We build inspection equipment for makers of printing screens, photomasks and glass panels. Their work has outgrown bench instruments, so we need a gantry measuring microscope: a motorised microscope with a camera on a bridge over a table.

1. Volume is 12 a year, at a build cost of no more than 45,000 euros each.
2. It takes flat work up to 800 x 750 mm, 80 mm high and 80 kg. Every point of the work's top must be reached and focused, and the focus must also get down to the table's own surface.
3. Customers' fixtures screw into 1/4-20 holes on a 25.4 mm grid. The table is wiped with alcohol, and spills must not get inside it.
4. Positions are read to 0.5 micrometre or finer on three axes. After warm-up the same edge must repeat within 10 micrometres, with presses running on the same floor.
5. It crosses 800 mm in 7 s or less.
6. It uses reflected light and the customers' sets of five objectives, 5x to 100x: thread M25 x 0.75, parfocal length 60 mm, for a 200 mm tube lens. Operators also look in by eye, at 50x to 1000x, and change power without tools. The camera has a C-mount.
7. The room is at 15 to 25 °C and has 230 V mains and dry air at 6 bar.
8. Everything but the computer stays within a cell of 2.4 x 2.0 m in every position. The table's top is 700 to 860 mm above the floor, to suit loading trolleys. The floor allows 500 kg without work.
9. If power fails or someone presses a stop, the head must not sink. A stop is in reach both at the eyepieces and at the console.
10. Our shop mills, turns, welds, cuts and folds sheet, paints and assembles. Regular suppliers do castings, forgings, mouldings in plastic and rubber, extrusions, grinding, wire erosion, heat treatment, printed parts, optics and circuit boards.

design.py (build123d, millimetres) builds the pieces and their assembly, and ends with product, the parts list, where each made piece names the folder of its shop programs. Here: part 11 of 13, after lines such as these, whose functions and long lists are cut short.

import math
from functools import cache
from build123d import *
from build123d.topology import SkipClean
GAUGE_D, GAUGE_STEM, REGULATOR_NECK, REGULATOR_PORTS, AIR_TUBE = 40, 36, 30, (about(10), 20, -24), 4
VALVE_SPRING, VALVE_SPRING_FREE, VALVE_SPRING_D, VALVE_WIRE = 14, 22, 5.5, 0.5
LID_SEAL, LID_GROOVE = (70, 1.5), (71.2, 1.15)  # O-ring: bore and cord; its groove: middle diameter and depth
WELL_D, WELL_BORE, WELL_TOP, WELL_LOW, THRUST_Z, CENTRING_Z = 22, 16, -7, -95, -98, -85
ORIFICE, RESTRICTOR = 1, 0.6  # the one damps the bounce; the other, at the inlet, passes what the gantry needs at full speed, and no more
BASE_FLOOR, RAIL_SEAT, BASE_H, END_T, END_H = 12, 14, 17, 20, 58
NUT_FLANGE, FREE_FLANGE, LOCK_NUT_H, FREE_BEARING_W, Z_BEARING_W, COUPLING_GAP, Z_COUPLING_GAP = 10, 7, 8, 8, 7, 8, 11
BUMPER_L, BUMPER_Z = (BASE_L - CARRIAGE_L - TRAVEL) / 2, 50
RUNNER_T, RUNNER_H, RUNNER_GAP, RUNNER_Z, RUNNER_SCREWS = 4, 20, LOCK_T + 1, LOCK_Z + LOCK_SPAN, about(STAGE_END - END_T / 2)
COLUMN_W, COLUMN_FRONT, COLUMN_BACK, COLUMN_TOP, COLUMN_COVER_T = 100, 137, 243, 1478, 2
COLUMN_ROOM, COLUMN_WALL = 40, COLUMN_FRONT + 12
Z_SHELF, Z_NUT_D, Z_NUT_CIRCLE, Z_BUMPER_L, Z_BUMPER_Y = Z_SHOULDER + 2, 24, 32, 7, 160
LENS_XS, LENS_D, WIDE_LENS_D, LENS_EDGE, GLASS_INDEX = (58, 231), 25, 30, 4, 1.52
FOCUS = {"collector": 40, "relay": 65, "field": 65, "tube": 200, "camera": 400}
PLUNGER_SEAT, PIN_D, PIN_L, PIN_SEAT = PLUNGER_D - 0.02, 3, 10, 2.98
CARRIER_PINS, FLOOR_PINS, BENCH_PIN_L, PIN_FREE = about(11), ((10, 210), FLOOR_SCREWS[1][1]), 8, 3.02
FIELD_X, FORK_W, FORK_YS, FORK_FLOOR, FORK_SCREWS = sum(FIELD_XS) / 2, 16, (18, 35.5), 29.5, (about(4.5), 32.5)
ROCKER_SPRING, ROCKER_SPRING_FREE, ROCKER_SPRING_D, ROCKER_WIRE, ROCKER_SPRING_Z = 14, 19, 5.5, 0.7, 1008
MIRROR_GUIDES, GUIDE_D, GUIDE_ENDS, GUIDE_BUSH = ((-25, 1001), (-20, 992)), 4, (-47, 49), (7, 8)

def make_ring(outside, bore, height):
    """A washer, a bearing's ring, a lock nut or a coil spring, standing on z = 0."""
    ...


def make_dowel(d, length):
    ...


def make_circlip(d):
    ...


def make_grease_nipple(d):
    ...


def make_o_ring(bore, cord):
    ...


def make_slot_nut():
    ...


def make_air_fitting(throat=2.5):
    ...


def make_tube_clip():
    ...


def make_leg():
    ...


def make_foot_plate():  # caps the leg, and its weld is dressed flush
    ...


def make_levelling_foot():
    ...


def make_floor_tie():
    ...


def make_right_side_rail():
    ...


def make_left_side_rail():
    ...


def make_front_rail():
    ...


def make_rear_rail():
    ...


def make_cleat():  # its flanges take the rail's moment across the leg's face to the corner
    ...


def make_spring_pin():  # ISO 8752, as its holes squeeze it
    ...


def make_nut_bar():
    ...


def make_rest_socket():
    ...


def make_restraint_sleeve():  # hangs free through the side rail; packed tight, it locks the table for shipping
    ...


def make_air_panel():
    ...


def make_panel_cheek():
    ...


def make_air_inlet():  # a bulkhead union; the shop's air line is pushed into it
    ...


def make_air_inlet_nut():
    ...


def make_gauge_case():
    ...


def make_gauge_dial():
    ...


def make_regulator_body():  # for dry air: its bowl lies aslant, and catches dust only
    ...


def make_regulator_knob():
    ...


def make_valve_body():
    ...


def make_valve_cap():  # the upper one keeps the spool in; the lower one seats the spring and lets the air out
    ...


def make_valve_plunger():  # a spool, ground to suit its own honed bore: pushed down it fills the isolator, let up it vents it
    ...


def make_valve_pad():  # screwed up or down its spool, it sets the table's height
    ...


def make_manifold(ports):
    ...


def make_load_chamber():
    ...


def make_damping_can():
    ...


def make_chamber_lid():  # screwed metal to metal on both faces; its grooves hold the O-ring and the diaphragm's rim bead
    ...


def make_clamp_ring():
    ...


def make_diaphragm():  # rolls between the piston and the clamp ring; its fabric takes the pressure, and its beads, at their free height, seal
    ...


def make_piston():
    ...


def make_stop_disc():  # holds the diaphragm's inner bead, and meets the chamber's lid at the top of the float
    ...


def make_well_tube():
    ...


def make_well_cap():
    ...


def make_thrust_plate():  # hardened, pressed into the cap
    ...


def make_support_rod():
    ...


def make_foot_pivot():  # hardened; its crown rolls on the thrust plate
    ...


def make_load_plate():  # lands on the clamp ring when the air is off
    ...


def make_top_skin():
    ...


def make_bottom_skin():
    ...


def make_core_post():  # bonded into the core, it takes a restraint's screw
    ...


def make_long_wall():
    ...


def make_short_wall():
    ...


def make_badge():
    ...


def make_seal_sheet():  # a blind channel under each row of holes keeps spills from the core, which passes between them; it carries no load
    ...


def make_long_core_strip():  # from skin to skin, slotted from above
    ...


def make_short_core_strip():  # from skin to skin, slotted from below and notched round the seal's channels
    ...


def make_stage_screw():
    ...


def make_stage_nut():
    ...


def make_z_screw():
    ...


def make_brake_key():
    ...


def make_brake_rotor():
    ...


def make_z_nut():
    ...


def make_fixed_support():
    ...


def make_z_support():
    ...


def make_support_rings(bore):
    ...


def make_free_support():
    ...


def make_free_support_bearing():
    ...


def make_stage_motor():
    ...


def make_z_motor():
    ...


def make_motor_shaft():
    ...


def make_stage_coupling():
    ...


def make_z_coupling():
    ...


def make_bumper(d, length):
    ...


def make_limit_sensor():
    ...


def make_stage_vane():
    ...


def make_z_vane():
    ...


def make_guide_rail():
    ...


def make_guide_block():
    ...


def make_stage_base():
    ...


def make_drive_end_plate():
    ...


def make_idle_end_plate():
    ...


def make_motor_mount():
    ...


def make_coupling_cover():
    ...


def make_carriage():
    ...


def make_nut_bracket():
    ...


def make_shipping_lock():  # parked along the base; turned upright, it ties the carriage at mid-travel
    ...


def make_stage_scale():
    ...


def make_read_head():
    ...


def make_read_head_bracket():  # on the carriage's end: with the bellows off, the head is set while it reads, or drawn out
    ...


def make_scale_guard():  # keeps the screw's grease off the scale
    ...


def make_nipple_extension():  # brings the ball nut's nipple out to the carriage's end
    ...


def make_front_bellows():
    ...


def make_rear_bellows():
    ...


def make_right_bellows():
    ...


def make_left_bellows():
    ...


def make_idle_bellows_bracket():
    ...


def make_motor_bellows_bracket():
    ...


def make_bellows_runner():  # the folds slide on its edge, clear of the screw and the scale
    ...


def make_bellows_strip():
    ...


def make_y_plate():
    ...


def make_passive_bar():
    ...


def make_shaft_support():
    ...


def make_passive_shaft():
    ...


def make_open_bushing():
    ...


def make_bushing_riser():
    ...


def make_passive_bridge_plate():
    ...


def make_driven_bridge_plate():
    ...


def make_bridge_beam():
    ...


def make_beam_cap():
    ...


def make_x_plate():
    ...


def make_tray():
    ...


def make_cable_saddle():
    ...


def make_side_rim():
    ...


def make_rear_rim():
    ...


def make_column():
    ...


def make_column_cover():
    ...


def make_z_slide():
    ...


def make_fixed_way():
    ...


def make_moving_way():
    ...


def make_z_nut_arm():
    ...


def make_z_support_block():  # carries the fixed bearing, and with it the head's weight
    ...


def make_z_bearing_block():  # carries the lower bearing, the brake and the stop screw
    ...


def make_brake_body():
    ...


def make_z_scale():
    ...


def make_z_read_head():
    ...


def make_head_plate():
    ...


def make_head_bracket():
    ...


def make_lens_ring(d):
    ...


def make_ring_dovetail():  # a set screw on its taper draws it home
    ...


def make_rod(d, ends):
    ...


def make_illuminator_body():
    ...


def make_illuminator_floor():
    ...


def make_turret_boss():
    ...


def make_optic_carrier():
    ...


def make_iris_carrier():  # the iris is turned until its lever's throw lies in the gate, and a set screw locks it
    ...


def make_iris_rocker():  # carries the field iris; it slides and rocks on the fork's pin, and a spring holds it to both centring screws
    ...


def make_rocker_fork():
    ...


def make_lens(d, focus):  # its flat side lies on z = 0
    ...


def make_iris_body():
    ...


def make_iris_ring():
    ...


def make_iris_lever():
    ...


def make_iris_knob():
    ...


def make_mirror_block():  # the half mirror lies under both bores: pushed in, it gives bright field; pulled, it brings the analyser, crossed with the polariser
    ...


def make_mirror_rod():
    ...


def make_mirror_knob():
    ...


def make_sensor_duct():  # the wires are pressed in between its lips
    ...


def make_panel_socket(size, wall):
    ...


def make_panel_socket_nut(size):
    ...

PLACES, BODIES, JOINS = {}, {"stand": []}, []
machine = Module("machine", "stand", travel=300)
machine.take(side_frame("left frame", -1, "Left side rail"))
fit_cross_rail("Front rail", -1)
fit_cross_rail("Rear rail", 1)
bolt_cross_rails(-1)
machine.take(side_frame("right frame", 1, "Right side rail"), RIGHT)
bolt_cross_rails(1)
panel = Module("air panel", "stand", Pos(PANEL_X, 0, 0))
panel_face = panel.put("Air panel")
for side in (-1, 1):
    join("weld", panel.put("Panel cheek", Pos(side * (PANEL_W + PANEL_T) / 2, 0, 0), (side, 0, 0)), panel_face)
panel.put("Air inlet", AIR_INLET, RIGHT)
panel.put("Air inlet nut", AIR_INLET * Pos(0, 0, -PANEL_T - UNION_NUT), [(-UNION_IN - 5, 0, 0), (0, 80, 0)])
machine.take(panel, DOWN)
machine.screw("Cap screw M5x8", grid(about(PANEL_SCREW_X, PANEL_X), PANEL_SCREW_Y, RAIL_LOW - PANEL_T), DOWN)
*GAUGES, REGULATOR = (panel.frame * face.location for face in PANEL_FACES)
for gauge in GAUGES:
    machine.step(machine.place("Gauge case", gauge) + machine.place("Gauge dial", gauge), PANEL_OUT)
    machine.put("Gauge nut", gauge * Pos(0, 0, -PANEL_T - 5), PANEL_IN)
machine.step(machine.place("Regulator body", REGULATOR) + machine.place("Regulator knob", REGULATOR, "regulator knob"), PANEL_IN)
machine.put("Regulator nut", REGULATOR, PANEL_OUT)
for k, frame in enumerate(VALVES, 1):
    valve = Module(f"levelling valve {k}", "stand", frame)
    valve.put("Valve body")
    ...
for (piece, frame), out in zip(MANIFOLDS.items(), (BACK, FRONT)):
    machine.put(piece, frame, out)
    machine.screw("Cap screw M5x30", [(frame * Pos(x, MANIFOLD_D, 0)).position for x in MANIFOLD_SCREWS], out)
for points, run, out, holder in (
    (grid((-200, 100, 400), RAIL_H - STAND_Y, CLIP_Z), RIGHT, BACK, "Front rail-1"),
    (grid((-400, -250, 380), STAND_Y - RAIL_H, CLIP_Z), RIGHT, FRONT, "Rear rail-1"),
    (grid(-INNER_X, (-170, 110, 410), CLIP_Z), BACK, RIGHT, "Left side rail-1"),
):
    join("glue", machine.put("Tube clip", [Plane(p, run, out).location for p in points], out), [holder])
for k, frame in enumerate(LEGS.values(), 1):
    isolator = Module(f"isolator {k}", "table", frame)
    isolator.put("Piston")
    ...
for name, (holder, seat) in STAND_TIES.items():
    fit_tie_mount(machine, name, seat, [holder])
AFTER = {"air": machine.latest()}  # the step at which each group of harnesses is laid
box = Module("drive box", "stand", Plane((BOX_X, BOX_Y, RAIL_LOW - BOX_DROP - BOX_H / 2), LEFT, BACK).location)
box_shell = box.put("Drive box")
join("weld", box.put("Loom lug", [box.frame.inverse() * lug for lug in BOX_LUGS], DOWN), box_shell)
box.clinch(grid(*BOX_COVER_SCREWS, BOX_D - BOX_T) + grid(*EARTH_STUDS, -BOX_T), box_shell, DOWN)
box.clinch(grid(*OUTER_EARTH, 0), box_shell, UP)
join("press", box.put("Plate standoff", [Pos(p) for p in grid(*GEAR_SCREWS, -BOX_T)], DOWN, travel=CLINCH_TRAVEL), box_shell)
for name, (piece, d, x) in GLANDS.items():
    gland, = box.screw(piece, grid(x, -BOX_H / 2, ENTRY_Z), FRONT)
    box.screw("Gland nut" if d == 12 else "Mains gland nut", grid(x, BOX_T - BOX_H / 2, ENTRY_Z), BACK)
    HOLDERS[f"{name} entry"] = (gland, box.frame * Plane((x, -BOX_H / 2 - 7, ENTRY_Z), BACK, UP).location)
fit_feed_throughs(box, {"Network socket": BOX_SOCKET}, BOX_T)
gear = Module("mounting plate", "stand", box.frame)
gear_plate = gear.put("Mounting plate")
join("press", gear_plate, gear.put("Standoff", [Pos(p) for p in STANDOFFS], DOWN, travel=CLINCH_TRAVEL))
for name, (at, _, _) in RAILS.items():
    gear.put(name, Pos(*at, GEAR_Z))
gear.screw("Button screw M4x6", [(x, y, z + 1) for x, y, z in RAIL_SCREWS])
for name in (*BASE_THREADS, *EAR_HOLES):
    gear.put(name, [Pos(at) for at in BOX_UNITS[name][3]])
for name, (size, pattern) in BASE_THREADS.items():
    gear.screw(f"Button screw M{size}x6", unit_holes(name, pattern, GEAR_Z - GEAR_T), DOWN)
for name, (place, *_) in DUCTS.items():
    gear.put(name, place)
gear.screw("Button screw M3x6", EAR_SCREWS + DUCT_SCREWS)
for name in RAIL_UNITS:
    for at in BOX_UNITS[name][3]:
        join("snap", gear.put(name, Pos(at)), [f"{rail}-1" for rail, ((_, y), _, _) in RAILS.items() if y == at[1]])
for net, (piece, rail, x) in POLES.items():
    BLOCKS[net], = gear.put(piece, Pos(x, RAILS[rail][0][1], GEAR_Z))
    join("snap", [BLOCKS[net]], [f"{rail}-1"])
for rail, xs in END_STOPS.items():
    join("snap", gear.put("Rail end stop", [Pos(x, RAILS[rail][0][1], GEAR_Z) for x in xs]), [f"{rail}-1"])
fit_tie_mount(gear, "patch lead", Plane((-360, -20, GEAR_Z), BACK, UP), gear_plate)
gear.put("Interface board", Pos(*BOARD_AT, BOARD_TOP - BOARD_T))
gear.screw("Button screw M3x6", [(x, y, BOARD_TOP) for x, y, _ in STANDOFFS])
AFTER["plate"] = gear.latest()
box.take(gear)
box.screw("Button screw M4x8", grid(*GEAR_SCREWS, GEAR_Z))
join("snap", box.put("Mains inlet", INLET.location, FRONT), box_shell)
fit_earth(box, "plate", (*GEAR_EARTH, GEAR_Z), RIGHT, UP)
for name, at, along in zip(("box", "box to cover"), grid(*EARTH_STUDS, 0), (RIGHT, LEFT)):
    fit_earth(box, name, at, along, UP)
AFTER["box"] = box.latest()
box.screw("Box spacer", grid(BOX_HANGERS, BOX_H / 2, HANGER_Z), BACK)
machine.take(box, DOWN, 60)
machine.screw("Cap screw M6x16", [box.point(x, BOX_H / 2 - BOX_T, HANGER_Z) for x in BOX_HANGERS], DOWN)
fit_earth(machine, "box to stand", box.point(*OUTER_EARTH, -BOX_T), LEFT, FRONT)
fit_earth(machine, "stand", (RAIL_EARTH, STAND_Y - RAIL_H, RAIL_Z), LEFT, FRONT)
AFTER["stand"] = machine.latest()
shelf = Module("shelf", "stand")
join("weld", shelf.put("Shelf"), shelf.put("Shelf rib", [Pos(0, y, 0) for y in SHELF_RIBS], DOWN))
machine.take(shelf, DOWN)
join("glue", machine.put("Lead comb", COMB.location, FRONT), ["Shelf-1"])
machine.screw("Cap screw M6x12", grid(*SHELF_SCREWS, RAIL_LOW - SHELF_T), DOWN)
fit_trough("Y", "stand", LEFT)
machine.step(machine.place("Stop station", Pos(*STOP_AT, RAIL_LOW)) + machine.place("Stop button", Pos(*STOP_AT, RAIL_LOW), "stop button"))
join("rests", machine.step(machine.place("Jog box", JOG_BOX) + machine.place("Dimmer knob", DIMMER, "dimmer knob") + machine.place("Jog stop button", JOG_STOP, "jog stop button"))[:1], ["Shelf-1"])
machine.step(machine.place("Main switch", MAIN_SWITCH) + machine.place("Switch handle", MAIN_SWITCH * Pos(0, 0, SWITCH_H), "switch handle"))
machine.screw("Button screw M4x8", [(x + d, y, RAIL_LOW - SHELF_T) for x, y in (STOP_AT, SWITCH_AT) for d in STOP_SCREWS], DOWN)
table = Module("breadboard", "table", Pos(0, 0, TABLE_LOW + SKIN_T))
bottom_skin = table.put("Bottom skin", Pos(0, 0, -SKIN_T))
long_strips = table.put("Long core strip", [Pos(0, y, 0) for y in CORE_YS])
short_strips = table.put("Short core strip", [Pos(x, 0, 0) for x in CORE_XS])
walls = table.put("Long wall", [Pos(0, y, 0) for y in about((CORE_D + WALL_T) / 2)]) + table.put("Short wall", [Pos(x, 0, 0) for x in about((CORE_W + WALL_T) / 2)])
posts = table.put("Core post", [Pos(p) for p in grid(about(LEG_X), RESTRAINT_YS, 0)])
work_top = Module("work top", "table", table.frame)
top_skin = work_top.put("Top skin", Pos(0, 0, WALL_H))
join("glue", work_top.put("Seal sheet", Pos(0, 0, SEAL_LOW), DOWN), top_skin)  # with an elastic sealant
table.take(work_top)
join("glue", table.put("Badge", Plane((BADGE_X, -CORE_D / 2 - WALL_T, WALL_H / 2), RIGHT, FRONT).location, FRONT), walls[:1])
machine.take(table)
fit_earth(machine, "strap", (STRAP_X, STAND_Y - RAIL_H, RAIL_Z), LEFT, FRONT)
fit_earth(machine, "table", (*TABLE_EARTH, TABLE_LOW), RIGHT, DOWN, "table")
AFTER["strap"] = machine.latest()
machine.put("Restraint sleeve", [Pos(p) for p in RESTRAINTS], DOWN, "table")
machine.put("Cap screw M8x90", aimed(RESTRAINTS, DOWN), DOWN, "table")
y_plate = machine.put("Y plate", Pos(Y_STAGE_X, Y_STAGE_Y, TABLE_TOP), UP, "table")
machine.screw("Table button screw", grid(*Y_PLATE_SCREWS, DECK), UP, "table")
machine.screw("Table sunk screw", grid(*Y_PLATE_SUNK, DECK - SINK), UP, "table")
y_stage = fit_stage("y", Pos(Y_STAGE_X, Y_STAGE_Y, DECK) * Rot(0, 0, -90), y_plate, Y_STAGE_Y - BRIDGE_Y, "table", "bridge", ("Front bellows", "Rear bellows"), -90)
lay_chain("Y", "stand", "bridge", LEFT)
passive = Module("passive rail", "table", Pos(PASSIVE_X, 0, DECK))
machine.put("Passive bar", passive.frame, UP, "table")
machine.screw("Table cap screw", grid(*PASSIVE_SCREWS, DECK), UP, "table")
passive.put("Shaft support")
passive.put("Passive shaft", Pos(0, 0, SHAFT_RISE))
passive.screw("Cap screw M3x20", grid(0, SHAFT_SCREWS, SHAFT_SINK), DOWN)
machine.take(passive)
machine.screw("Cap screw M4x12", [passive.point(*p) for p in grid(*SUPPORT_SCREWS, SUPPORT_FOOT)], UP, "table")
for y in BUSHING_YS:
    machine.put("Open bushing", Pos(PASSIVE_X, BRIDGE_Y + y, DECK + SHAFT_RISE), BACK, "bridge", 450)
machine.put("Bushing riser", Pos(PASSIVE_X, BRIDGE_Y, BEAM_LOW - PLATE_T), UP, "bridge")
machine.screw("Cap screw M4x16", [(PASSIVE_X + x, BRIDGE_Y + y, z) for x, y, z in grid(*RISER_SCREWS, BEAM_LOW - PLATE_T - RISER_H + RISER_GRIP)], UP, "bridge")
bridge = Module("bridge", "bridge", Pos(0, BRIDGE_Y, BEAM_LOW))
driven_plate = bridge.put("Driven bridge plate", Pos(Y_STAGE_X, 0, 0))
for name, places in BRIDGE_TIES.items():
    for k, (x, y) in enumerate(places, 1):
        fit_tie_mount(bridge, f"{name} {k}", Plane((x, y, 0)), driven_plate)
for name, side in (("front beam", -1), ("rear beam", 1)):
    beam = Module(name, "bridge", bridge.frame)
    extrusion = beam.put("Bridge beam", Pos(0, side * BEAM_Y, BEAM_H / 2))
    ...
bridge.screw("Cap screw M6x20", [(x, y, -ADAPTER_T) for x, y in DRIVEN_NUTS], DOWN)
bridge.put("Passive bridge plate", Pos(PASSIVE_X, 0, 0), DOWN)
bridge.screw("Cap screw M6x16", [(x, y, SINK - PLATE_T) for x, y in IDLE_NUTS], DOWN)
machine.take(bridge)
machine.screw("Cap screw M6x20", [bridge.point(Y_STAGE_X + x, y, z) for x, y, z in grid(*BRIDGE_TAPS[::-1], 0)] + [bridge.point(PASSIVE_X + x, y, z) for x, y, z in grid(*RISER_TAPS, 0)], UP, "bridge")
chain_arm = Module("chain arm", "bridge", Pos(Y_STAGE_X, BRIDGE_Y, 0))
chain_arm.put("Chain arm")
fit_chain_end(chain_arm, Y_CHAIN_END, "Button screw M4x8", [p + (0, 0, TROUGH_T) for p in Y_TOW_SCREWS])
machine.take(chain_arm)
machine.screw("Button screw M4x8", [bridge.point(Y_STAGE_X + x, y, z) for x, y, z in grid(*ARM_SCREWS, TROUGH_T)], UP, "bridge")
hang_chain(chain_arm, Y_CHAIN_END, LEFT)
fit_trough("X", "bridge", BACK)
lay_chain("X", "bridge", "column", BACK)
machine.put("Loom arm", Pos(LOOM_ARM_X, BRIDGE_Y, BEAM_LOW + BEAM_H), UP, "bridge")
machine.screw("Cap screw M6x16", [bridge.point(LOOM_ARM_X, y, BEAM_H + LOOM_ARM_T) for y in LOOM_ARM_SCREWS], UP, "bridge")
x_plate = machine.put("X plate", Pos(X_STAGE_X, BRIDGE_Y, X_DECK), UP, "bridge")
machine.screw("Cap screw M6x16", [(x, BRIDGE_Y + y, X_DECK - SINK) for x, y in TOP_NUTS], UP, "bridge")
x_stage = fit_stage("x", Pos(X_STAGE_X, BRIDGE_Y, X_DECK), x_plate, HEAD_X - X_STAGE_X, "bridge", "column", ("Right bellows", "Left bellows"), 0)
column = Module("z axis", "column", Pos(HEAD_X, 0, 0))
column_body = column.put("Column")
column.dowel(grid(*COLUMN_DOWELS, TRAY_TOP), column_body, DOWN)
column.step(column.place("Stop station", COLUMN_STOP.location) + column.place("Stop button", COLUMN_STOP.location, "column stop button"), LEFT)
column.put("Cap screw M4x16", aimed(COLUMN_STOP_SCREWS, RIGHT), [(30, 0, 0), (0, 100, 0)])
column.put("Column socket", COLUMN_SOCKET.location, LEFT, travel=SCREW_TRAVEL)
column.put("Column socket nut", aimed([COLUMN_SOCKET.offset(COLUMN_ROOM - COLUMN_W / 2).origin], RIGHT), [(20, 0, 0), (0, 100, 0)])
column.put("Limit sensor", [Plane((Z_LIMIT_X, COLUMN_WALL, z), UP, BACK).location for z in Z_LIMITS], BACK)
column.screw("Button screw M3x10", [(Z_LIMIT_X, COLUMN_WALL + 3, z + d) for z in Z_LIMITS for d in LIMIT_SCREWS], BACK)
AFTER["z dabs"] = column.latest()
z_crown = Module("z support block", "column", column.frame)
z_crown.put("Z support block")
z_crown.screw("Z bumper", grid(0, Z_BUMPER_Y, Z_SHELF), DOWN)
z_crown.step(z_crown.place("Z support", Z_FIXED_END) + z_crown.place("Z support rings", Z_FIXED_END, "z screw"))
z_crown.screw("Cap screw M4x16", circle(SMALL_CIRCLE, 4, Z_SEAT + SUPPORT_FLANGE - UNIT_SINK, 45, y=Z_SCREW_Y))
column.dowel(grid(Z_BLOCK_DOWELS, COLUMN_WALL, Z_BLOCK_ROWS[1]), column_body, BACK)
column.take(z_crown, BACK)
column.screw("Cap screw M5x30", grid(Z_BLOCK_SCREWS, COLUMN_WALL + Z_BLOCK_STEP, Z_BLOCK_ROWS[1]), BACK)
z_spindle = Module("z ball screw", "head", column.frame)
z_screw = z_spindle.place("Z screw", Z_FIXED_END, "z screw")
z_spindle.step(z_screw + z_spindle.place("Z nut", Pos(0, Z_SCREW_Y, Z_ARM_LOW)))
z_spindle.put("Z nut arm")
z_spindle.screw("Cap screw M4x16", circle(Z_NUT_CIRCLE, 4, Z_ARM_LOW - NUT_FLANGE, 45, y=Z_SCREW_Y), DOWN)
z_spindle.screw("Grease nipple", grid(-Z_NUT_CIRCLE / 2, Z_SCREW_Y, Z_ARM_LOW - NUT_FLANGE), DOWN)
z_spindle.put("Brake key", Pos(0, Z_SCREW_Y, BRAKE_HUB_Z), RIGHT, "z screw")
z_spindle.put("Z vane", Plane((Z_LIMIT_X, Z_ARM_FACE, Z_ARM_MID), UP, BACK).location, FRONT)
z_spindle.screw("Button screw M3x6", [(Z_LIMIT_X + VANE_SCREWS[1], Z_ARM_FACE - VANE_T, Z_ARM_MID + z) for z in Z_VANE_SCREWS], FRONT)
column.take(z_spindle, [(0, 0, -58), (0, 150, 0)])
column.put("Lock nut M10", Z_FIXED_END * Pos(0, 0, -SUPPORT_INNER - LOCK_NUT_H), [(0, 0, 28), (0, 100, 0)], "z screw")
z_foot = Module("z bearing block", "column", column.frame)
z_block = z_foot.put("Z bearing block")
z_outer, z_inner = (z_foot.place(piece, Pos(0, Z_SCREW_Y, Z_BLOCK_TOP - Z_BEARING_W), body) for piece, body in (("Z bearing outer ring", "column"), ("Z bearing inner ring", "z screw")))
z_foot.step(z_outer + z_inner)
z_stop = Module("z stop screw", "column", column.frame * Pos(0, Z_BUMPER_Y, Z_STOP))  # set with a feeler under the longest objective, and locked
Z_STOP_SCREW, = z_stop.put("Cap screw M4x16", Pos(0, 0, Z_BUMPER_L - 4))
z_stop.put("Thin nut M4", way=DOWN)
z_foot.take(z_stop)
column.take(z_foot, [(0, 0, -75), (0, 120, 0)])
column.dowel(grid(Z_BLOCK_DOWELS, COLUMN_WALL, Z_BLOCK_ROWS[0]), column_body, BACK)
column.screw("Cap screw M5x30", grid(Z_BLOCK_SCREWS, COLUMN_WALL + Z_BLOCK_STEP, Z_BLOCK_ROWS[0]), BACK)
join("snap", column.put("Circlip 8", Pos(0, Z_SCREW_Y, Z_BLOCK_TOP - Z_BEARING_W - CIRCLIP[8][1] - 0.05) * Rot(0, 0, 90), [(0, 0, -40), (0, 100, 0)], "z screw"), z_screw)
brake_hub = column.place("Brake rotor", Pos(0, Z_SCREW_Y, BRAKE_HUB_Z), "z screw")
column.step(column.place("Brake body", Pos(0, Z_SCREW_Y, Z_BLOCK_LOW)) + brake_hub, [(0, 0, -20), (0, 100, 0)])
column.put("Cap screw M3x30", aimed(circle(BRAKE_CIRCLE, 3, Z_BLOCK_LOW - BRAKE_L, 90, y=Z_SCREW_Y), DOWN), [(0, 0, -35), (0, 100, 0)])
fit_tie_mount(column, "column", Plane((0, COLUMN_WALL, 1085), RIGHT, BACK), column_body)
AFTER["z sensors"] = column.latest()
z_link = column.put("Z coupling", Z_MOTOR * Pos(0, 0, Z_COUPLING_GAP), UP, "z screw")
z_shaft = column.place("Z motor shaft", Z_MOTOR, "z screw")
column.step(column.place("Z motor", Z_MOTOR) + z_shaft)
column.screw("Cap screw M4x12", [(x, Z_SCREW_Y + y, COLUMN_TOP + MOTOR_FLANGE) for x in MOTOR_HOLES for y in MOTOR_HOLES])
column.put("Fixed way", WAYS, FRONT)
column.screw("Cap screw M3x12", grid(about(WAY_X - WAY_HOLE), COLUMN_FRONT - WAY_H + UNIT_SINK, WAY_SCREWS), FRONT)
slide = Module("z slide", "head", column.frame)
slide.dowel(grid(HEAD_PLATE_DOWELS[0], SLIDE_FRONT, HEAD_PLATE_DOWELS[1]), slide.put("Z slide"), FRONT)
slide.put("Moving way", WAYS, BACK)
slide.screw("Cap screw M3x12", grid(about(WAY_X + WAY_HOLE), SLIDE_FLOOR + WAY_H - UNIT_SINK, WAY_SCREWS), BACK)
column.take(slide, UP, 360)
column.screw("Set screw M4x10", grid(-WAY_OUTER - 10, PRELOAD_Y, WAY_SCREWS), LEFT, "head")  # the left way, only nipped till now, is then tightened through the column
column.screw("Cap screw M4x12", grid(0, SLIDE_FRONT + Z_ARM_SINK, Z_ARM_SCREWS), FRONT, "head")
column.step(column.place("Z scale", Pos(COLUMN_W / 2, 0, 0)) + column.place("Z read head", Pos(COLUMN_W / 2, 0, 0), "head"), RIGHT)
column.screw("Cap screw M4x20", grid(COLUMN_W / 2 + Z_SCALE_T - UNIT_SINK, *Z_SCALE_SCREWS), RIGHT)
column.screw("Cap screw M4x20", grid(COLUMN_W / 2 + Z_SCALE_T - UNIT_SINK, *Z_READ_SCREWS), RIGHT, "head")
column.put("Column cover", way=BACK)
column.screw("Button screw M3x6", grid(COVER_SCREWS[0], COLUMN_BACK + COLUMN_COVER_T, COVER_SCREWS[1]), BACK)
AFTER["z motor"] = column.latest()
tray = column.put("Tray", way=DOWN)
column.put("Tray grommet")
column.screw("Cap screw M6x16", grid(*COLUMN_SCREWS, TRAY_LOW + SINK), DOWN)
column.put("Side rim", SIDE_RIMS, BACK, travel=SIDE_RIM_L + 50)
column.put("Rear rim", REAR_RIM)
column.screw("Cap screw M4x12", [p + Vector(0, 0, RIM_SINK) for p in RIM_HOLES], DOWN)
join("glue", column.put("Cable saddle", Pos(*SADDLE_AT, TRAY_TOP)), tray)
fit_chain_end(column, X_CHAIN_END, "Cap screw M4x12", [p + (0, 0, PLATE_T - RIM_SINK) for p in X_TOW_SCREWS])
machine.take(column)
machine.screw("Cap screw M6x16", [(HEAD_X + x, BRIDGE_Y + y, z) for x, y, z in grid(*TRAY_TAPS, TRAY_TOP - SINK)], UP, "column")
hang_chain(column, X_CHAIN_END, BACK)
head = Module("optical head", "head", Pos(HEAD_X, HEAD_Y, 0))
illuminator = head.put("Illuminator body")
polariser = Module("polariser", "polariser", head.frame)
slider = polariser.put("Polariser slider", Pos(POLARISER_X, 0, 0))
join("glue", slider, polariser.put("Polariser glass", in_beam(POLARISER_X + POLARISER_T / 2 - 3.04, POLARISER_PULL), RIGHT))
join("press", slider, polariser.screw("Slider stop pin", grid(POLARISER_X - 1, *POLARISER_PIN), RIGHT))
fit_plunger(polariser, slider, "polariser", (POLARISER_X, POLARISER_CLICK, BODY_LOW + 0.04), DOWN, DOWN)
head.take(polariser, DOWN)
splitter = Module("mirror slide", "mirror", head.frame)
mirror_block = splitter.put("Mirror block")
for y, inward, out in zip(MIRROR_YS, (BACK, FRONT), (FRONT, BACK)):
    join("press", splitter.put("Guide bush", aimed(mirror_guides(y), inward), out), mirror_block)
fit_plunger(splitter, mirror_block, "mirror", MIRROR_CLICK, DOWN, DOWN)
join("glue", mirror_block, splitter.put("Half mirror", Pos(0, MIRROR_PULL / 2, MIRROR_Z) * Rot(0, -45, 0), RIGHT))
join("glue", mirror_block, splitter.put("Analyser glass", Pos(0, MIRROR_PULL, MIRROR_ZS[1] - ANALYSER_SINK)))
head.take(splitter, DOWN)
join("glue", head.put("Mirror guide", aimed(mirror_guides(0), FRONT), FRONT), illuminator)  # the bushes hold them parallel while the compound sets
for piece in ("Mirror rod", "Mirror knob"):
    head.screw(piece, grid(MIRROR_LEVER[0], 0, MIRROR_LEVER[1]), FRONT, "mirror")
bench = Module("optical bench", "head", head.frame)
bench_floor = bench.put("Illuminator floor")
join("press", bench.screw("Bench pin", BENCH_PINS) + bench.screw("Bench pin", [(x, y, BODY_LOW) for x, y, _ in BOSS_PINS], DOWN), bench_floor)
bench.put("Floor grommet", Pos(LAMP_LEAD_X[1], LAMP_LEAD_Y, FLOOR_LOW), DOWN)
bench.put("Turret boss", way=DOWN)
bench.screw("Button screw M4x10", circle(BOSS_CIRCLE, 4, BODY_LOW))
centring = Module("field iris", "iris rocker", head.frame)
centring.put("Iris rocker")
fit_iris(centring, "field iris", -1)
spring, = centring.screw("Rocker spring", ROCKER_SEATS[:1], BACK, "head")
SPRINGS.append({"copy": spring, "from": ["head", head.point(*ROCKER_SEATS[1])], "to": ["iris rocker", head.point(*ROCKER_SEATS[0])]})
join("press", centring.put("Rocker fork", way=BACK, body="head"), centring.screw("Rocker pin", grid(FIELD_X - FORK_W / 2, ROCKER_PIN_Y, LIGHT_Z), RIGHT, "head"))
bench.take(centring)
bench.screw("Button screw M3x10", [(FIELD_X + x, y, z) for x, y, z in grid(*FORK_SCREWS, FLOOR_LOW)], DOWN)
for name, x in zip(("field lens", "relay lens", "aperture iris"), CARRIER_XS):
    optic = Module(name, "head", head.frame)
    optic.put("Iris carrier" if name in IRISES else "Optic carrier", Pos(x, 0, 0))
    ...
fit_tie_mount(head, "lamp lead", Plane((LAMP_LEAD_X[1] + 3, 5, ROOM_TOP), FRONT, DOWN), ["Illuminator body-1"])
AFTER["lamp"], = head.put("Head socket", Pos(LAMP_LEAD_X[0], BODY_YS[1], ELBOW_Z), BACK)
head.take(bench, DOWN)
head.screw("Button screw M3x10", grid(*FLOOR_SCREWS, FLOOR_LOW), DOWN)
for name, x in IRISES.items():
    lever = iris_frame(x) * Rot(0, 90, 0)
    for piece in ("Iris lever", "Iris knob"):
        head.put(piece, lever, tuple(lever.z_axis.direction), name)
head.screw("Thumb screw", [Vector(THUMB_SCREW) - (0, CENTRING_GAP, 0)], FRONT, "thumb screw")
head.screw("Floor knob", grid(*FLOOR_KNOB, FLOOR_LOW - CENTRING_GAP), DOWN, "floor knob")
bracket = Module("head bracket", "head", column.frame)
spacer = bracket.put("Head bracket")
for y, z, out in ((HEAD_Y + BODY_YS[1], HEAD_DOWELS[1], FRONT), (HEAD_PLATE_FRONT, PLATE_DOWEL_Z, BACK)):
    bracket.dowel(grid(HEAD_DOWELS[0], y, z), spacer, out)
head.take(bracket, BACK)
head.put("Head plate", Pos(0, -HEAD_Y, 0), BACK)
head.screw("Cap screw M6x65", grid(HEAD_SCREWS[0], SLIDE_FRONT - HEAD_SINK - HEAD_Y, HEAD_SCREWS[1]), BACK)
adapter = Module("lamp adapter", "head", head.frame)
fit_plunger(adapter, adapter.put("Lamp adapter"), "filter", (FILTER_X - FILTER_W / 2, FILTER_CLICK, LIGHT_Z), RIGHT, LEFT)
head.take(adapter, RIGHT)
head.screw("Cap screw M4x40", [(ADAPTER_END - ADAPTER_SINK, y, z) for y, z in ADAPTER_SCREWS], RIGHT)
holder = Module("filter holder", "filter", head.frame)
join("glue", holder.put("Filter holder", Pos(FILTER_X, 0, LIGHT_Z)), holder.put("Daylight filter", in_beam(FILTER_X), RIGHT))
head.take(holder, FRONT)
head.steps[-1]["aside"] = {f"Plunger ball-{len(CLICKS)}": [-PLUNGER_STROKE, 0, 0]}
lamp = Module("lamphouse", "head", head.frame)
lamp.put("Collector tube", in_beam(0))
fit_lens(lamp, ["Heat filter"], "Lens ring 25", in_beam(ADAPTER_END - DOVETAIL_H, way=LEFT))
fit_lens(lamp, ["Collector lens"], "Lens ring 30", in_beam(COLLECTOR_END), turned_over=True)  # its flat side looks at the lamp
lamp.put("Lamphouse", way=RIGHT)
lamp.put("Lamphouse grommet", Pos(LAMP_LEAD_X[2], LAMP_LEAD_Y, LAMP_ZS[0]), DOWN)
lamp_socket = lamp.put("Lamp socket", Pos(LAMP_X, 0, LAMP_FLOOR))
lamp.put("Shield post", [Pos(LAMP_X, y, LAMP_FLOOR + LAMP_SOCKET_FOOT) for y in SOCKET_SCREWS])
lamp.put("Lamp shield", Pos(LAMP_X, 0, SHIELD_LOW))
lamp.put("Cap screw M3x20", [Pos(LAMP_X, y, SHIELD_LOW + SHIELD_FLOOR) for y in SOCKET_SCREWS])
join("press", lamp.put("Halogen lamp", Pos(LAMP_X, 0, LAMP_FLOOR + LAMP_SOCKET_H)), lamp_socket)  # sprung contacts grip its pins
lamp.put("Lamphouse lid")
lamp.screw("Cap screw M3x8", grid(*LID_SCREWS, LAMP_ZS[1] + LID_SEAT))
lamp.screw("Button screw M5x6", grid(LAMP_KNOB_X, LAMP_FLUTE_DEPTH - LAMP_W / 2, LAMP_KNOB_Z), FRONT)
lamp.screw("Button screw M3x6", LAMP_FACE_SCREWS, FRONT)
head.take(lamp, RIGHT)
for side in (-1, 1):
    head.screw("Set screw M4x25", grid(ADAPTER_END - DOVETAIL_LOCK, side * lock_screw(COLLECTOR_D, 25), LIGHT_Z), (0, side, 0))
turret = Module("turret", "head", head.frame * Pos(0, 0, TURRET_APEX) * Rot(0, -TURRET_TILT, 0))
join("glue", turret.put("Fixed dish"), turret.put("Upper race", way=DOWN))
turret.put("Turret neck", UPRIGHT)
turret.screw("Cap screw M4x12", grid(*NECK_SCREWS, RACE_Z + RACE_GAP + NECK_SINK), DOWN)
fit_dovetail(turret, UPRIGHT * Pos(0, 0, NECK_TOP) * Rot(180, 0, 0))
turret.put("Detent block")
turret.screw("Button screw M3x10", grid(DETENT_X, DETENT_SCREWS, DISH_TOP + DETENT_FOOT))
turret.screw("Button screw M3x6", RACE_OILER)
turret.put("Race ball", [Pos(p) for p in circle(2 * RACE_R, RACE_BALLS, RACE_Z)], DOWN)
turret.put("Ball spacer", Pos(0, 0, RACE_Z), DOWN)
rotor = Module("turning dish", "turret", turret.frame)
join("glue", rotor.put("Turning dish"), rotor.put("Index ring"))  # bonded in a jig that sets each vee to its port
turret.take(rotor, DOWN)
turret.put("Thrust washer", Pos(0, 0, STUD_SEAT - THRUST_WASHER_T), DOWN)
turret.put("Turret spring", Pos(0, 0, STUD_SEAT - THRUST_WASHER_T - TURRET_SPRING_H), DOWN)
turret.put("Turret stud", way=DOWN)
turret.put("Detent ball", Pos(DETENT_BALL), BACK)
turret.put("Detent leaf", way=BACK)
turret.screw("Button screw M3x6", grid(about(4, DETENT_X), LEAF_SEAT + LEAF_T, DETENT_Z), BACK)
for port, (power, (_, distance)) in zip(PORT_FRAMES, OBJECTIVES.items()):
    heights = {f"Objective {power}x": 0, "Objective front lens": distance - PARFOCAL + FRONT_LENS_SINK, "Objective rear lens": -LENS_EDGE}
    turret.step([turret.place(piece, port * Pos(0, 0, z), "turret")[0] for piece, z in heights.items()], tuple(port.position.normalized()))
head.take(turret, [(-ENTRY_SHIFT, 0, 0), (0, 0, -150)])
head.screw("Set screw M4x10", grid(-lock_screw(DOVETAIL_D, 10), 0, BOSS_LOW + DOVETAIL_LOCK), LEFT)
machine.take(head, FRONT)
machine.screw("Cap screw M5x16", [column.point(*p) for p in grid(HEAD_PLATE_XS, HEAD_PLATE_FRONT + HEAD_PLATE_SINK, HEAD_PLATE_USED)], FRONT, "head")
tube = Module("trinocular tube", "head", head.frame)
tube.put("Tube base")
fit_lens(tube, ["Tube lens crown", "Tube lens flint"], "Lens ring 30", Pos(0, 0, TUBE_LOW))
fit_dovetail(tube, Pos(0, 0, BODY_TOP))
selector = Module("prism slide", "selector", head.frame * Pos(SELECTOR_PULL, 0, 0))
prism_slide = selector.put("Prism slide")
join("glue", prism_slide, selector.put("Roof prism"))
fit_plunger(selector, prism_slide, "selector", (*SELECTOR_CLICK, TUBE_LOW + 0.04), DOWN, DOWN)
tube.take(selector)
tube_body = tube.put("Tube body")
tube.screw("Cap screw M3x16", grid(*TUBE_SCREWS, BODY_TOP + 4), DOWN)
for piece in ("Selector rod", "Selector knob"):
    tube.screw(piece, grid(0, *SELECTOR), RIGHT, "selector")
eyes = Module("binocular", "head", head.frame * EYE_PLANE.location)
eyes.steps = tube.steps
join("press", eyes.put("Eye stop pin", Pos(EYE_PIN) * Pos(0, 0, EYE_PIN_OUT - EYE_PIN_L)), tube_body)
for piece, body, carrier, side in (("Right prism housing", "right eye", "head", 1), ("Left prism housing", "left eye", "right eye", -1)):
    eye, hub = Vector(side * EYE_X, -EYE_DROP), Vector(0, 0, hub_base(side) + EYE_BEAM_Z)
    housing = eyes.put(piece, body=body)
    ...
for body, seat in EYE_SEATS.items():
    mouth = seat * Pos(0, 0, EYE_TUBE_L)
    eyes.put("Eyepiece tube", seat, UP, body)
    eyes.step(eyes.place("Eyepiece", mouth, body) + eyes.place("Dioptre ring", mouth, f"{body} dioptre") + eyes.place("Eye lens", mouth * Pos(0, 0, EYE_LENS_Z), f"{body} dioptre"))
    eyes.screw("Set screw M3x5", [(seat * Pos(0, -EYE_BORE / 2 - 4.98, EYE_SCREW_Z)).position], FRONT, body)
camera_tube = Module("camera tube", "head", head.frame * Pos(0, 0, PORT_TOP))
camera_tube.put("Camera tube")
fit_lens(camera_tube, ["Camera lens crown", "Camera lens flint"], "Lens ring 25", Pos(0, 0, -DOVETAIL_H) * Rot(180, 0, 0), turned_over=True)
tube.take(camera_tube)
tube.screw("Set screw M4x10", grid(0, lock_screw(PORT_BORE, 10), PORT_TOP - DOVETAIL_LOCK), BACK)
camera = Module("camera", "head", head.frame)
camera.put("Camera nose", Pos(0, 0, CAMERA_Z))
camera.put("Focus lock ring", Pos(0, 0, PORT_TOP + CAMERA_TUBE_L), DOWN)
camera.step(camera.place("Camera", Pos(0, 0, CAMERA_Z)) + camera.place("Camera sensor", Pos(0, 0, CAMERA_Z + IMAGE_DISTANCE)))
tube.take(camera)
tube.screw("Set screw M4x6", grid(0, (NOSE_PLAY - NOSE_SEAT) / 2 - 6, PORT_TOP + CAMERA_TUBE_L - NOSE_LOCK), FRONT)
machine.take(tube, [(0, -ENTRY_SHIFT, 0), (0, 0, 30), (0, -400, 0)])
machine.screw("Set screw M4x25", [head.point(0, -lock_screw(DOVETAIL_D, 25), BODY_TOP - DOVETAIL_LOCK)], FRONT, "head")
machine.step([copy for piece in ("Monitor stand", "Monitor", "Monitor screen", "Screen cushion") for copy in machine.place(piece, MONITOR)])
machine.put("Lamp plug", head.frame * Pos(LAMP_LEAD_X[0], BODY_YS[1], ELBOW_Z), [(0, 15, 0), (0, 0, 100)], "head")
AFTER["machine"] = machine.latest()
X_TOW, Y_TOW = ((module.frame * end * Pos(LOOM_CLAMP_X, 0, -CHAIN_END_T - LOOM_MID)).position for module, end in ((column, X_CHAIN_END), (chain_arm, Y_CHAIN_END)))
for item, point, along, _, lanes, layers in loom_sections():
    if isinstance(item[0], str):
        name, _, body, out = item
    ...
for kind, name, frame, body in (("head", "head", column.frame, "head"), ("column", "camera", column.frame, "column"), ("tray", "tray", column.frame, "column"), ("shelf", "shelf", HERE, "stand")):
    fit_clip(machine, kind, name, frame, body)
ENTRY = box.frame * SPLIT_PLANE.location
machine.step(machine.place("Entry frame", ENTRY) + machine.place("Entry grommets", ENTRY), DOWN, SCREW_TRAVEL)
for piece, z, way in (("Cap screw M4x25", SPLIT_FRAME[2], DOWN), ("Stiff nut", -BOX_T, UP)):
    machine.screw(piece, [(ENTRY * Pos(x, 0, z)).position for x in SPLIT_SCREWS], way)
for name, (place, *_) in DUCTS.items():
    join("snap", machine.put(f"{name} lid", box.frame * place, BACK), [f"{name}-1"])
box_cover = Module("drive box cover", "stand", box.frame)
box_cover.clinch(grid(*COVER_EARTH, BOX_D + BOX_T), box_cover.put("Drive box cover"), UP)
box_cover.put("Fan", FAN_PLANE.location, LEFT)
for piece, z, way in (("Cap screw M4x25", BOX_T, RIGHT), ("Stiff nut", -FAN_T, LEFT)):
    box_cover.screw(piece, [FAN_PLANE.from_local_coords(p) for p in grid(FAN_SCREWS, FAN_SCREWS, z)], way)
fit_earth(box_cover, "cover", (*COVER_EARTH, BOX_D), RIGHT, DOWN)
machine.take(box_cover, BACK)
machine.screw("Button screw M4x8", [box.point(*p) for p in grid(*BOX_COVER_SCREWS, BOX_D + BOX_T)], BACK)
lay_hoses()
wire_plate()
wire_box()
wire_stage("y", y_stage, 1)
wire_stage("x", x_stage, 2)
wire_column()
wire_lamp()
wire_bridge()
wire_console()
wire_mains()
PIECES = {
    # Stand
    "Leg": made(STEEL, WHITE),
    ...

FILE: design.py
if __name__ == "__main__":
    assembly = Compound(children=[
        *[at * make_leg() for at in PLACES["Leg"]],  # Leg
        *[at * make_floor_tie() for at in PLACES["Floor tie"]],  # Floor tie
        *[at * make_left_side_rail() for at in PLACES["Left side rail"]],  # Left side rail
        *[at * make_right_side_rail() for at in PLACES["Right side rail"]],  # Right side rail
        *[at * make_front_rail() for at in PLACES["Front rail"]],  # Front rail
        *[at * make_rear_rail() for at in PLACES["Rear rail"]],  # Rear rail
        *[at * make_foot_plate() for at in PLACES["Foot plate"]],  # Foot plate
        *[at * make_cleat() for at in PLACES["Cleat"]],  # Cleat
        *[at * make_nut_bar() for at in PLACES["Nut bar"]],  # Nut bar
        *[at * make_spring_pin() for at in PLACES["Spring pin"]],  # Spring pin
        *[at * make_rest_socket() for at in PLACES["Rest socket"]],  # Rest socket
        *[at * make_levelling_foot() for at in PLACES["Levelling foot"]],  # Levelling foot
        *[at * make_restraint_sleeve() for at in PLACES["Restraint sleeve"]],  # Restraint sleeve
        *[at * make_air_panel() for at in PLACES["Air panel"]],  # Air panel
        *[at * make_panel_cheek() for at in PLACES["Panel cheek"]],  # Panel cheek
        *[at * make_air_inlet() for at in PLACES["Air inlet"]],  # Air inlet
        *[at * make_air_inlet_nut() for at in PLACES["Air inlet nut"]],  # Air inlet nut
        *[at * make_gauge_case() for at in PLACES["Gauge case"]],  # Gauge case
        *[at * make_gauge_dial() for at in PLACES["Gauge dial"]],  # Gauge dial
        *[at * make_ring(46, GAUGE_D, 5) for at in PLACES["Gauge nut"]],  # Gauge nut
        *[at * make_regulator_body() for at in PLACES["Regulator body"]],  # Regulator body
        *[at * make_regulator_knob() for at in PLACES["Regulator knob"]],  # Regulator knob
        *[at * make_ring(37, REGULATOR_NECK, 8) for at in PLACES["Regulator nut"]],  # Regulator nut
        *[at * make_valve_body() for at in PLACES["Valve body"]],  # Valve body
        *[at * make_valve_cap() for at in PLACES["Valve cap"]],  # Valve cap
        *[at * make_valve_plunger() for at in PLACES["Valve plunger"]],  # Valve plunger
        *[at * make_valve_pad() for at in PLACES["Valve pad"]],  # Valve pad
        *[at * make_ring(VALVE_SPRING_D, VALVE_SPRING_D - 2 * VALVE_WIRE, VALVE_SPRING) for at in PLACES["Valve spring"]],  # Valve spring
        *[at * make_air_fitting() for at in PLACES["Air fitting"]],  # Air fitting
        *[at * make_air_fitting(RESTRICTOR) for at in PLACES["Air restrictor"]],  # Air restrictor
        *[at * make_manifold(5) for at in PLACES["Supply manifold"]],  # Supply manifold
        *[at * make_manifold(4) for at in PLACES["Rear manifold"]],  # Rear manifold
        *[at * make_tube_clip() for at in PLACES["Tube clip"]],  # Tube clip
        *[at * make_load_chamber() for at in PLACES["Load chamber"]],  # Load chamber
        *[at * make_damping_can() for at in PLACES["Damping can"]],  # Damping can
        *[at * make_o_ring(*LID_SEAL) for at in PLACES["Lid seal"]],  # Lid seal
        *[at * make_chamber_lid() for at in PLACES["Chamber lid"]],  # Chamber lid
        *[at * make_clamp_ring() for at in PLACES["Clamp ring"]],  # Clamp ring
        *[at * make_diaphragm() for at in PLACES["Diaphragm"]],  # Diaphragm
        *[at * make_piston() for at in PLACES["Piston"]],  # Piston
        *[at * make_stop_disc() for at in PLACES["Stop disc"]],  # Stop disc
        *[at * make_well_tube() for at in PLACES["Well tube"]],  # Well tube
        *[at * make_well_cap() for at in PLACES["Well cap"]],  # Well cap
        *[at * make_o_ring(WELL_D, 2) for at in PLACES["Well seal"]],  # Well seal
        *[at * make_thrust_plate() for at in PLACES["Thrust plate"]],  # Thrust plate
        *[at * make_support_rod() for at in PLACES["Support rod"]],  # Support rod
        *[at * make_foot_pivot() for at in PLACES["Foot pivot"]],  # Foot pivot
        *[at * make_o_ring(9, 4) for at in PLACES["Centring ring"]],  # Centring ring
        *[at * make_load_plate() for at in PLACES["Load plate"]],  # Load plate
        *[at * make_top_skin() for at in PLACES["Top skin"]],  # Top skin
        *[at * make_bottom_skin() for at in PLACES["Bottom skin"]],  # Bottom skin
        *[at * make_long_wall() for at in PLACES["Long wall"]],  # Long wall
        *[at * make_short_wall() for at in PLACES["Short wall"]],  # Short wall
        *[at * make_seal_sheet() for at in PLACES["Seal sheet"]],  # Seal sheet
        *[at * make_long_core_strip() for at in PLACES["Long core strip"]],  # Long core strip
        *[at * make_short_core_strip() for at in PLACES["Short core strip"]],  # Short core strip
        *[at * make_core_post() for at in PLACES["Core post"]],  # Core post
        *[at * make_badge() for at in PLACES["Badge"]],  # Badge
        *[at * make_stage_base() for at in PLACES["Stage base"]],  # Stage base
        *[at * make_drive_end_plate() for at in PLACES["Drive end plate"]],  # Drive end plate
        *[at * make_idle_end_plate() for at in PLACES["Idle end plate"]],  # Idle end plate
        *[at * make_motor_mount() for at in PLACES["Motor mount"]],  # Motor mount
        *[at * make_coupling_cover() for at in PLACES["Coupling cover"]],  # Coupling cover
        *[at * make_carriage() for at in PLACES["Carriage"]],  # Carriage
        *[at * make_nut_bracket() for at in PLACES["Nut bracket"]],  # Nut bracket
        *[at * make_guide_rail() for at in PLACES["Guide rail"]],  # Guide rail
        *[at * make_guide_block() for at in PLACES["Guide block"]],  # Guide block
        *[at * make_stage_screw() for at in PLACES["Stage screw"]],  # Stage screw
        *[at * make_stage_nut() for at in PLACES["Stage nut"]],  # Stage nut
        *[at * make_fixed_support() for at in PLACES["Fixed support"]],  # Fixed support
        *[at * make_support_rings(12) for at in PLACES["Fixed support rings"]],  # Fixed support rings
        *[at * make_free_support() for at in PLACES["Free support"]],  # Free support
        *[at * make_free_support_bearing() for at in PLACES["Free support bearing"]],  # Free support bearing
        *[at * make_circlip(10) for at in PLACES["Circlip 10"]],  # Circlip 10
        *[at * make_grease_nipple(4) for at in PLACES["Grease nipple"]],  # Grease nipple
        *[at * make_nipple_extension() for at in PLACES["Nipple extension"]],  # Nipple extension
        *[at * make_ring(22, 12, LOCK_NUT_H) for at in PLACES["Lock nut M12"]],  # Lock nut M12
        *[at * make_stage_coupling() for at in PLACES["Stage coupling"]],  # Stage coupling
        *[at * make_stage_motor() for at in PLACES["Stage motor"]],  # Stage motor
        *[at * make_motor_shaft() for at in PLACES["Stage motor shaft"]],  # Stage motor shaft
        *[at * make_bumper(15, BUMPER_L) for at in PLACES["Bumper"]],  # Bumper
        *[at * make_stage_scale() for at in PLACES["Stage scale"]],  # Stage scale
        *[at * make_read_head() for at in PLACES["Read head"]],  # Read head
        *[at * make_read_head_bracket() for at in PLACES["Read head bracket"]],  # Read head bracket
        *[at * make_scale_guard() for at in PLACES["Scale guard"]],  # Scale guard
        *[at * make_limit_sensor() for at in PLACES["Limit sensor"]],  # Limit sensor
        *[at * make_sensor_duct() for at in PLACES["Sensor duct"]],  # Sensor duct
        *[at * make_panel_socket(8, END_T) for at in PLACES["Stage socket"]],  # Stage socket
        *[at * make_panel_socket_nut(8) for at in PLACES["Stage socket nut"]],  # Stage socket nut
        *[at * make_stage_vane() for at in PLACES["Stage vane"]],  # Stage vane
        *[at * make_shipping_lock() for at in PLACES["Shipping lock"]],  # Shipping lock
        *[at * make_bellows_runner() for at in PLACES["Bellows runner"]],  # Bellows runner
        *[at * make_ring(8, 4.3, RUNNER_GAP) for at in PLACES["Runner spacer"]],  # Runner spacer
        *[at * make_front_bellows() for at in PLACES["Front bellows"]],  # Front bellows
        *[at * make_rear_bellows() for at in PLACES["Rear bellows"]],  # Rear bellows
        *[at * make_right_bellows() for at in PLACES["Right bellows"]],  # Right bellows
        *[at * make_left_bellows() for at in PLACES["Left bellows"]],  # Left bellows
        *[at * make_idle_bellows_bracket() for at in PLACES["Idle bellows bracket"]],  # Idle bellows bracket
        *[at * make_motor_bellows_bracket() for at in PLACES["Motor bellows bracket"]],  # Motor bellows bracket
        *[at * make_bellows_strip() for at in PLACES["Bellows strip"]],  # Bellows strip
        *[at * make_y_plate() for at in PLACES["Y plate"]],  # Y plate
        *[at * make_passive_bar() for at in PLACES["Passive bar"]],  # Passive bar
        *[at * make_shaft_support() for at in PLACES["Shaft support"]],  # Shaft support
        *[at * make_passive_shaft() for at in PLACES["Passive shaft"]],  # Passive shaft
        *[at * make_open_bushing() for at in PLACES["Open bushing"]],  # Open bushing
        *[at * make_bushing_riser() for at in PLACES["Bushing riser"]],  # Bushing riser
        *[at * make_passive_bridge_plate() for at in PLACES["Passive bridge plate"]],  # Passive bridge plate
        *[at * make_driven_bridge_plate() for at in PLACES["Driven bridge plate"]],  # Driven bridge plate
        *[at * make_bridge_beam() for at in PLACES["Bridge beam"]],  # Bridge beam
        *[at * make_beam_cap() for at in PLACES["Beam cap"]],  # Beam cap
        *[at * make_slot_nut() for at in PLACES["Slot nut"]],  # Slot nut
        *[at * make_x_plate() for at in PLACES["X plate"]],  # X plate
        *[at * make_tray() for at in PLACES["Tray"]],  # Tray
        *[at * make_side_rim() for at in PLACES["Side rim"]],  # Side rim
        *[at * make_rear_rim() for at in PLACES["Rear rim"]],  # Rear rim
        *[at * make_cable_saddle() for at in PLACES["Cable saddle"]],  # Cable saddle
        *[at * make_column() for at in PLACES["Column"]],  # Column
        *[at * make_column_cover() for at in PLACES["Column cover"]],  # Column cover
        *[at * make_panel_socket(12, COLUMN_W / 2 - COLUMN_ROOM) for at in PLACES["Column socket"]],  # Column socket
        *[at * make_panel_socket_nut(12) for at in PLACES["Column socket nut"]],  # Column socket nut
        *[at * make_z_slide() for at in PLACES["Z slide"]],  # Z slide
        *[at * make_z_nut_arm() for at in PLACES["Z nut arm"]],  # Z nut arm
        *[at * make_z_support_block() for at in PLACES["Z support block"]],  # Z support block
        *[at * make_z_bearing_block() for at in PLACES["Z bearing block"]],  # Z bearing block
        *[at * make_z_vane() for at in PLACES["Z vane"]],  # Z vane
        *[at * make_head_plate() for at in PLACES["Head plate"]],  # Head plate
        *[at * make_head_bracket() for at in PLACES["Head bracket"]],  # Head bracket
        *[at * make_fixed_way() for at in PLACES["Fixed way"]],  # Fixed way
        *[at * make_moving_way() for at in PLACES["Moving way"]],  # Moving way
        *[at * make_z_screw() for at in PLACES["Z screw"]],  # Z screw
        *[at * make_z_nut() for at in PLACES["Z nut"]],  # Z nut
        *[at * make_z_support() for at in PLACES["Z support"]],  # Z support
        *[at * make_support_rings(10) for at in PLACES["Z support rings"]],  # Z support rings
        *[at * make_ring(18, 10, LOCK_NUT_H) for at in PLACES["Lock nut M10"]],  # Lock nut M10
        *[at * make_ring(22, 12.6, Z_BEARING_W) for at in PLACES["Z bearing outer ring"]],  # Z bearing outer ring
        *[at * make_ring(12.5, 8, Z_BEARING_W) for at in PLACES["Z bearing inner ring"]],  # Z bearing inner ring
        *[at * make_circlip(8) for at in PLACES["Circlip 8"]],  # Circlip 8
        *[at * make_brake_body() for at in PLACES["Brake body"]],  # Brake body
        *[at * make_brake_rotor() for at in PLACES["Brake rotor"]],  # Brake rotor
        *[at * make_brake_key() for at in PLACES["Brake key"]],  # Brake key
        *[at * make_z_coupling() for at in PLACES["Z coupling"]],  # Z coupling
        *[at * make_z_motor() for at in PLACES["Z motor"]],  # Z motor
        *[at * make_motor_shaft() for at in PLACES["Z motor shaft"]],  # Z motor shaft
        *[at * make_bumper(12, Z_BUMPER_L) for at in PLACES["Z bumper"]],  # Z bumper
        *[at * make_z_scale() for at in PLACES["Z scale"]],  # Z scale
        *[at * make_z_read_head() for at in PLACES["Z read head"]],  # Z read head
        *[at * make_illuminator_body() for at in PLACES["Illuminator body"]],  # Illuminator body
        *[at * make_illuminator_floor() for at in PLACES["Illuminator floor"]],  # Illuminator floor
        *[at * make_turret_boss() for at in PLACES["Turret boss"]],  # Turret boss
        *[at * make_optic_carrier() for at in PLACES["Optic carrier"]],  # Optic carrier
        *[at * make_iris_carrier() for at in PLACES["Iris carrier"]],  # Iris carrier
        *[at * make_iris_rocker() for at in PLACES["Iris rocker"]],  # Iris rocker
        *[at * make_rocker_fork() for at in PLACES["Rocker fork"]],  # Rocker fork
        *[at * make_ring(ROCKER_SPRING_D, ROCKER_SPRING_D - 2 * ROCKER_WIRE, ROCKER_SPRING) for at in PLACES["Rocker spring"]],  # Rocker spring
        *[at * make_dowel(PIN_D, FORK_W) for at in PLACES["Rocker pin"]],  # Rocker pin
        *[at * make_dowel(PIN_D, BENCH_PIN_L) for at in PLACES["Bench pin"]],  # Bench pin
        *[at * make_lens(LENS_D, FOCUS["field"]) for at in PLACES["Field lens"]],  # Field lens
        *[at * make_lens(LENS_D, FOCUS["relay"]) for at in PLACES["Relay lens"]],  # Relay lens
        *[at * make_lens_ring(LENS_D) for at in PLACES["Lens ring 25"]],  # Lens ring 25
        *[at * make_lens_ring(WIDE_LENS_D) for at in PLACES["Lens ring 30"]],  # Lens ring 30
        *[at * make_ring_dovetail() for at in PLACES["Ring dovetail"]],  # Ring dovetail
        *[at * make_iris_body() for at in PLACES["Iris body"]],  # Iris body
        *[at * make_iris_ring() for at in PLACES["Iris ring"]],  # Iris ring
        *[at * make_iris_lever() for at in PLACES["Iris lever"]],  # Iris lever
        *[at * make_iris_knob() for at in PLACES["Iris knob"]],  # Iris knob
        *[at * make_mirror_block() for at in PLACES["Mirror block"]],  # Mirror block
        *[at * make_ring(GUIDE_BUSH[0], GUIDE_D + 0.04, GUIDE_BUSH[1]) for at in PLACES["Guide bush"]],  # Guide bush
        *[at * make_rod(GUIDE_D, GUIDE_ENDS) for at in PLACES["Mirror guide"]],  # Mirror guide
        *[at * make_mirror_rod() for at in PLACES["Mirror rod"]],  # Mirror rod
        *[at * make_mirror_knob() for at in PLACES["Mirror knob"]],  # Mirror knob
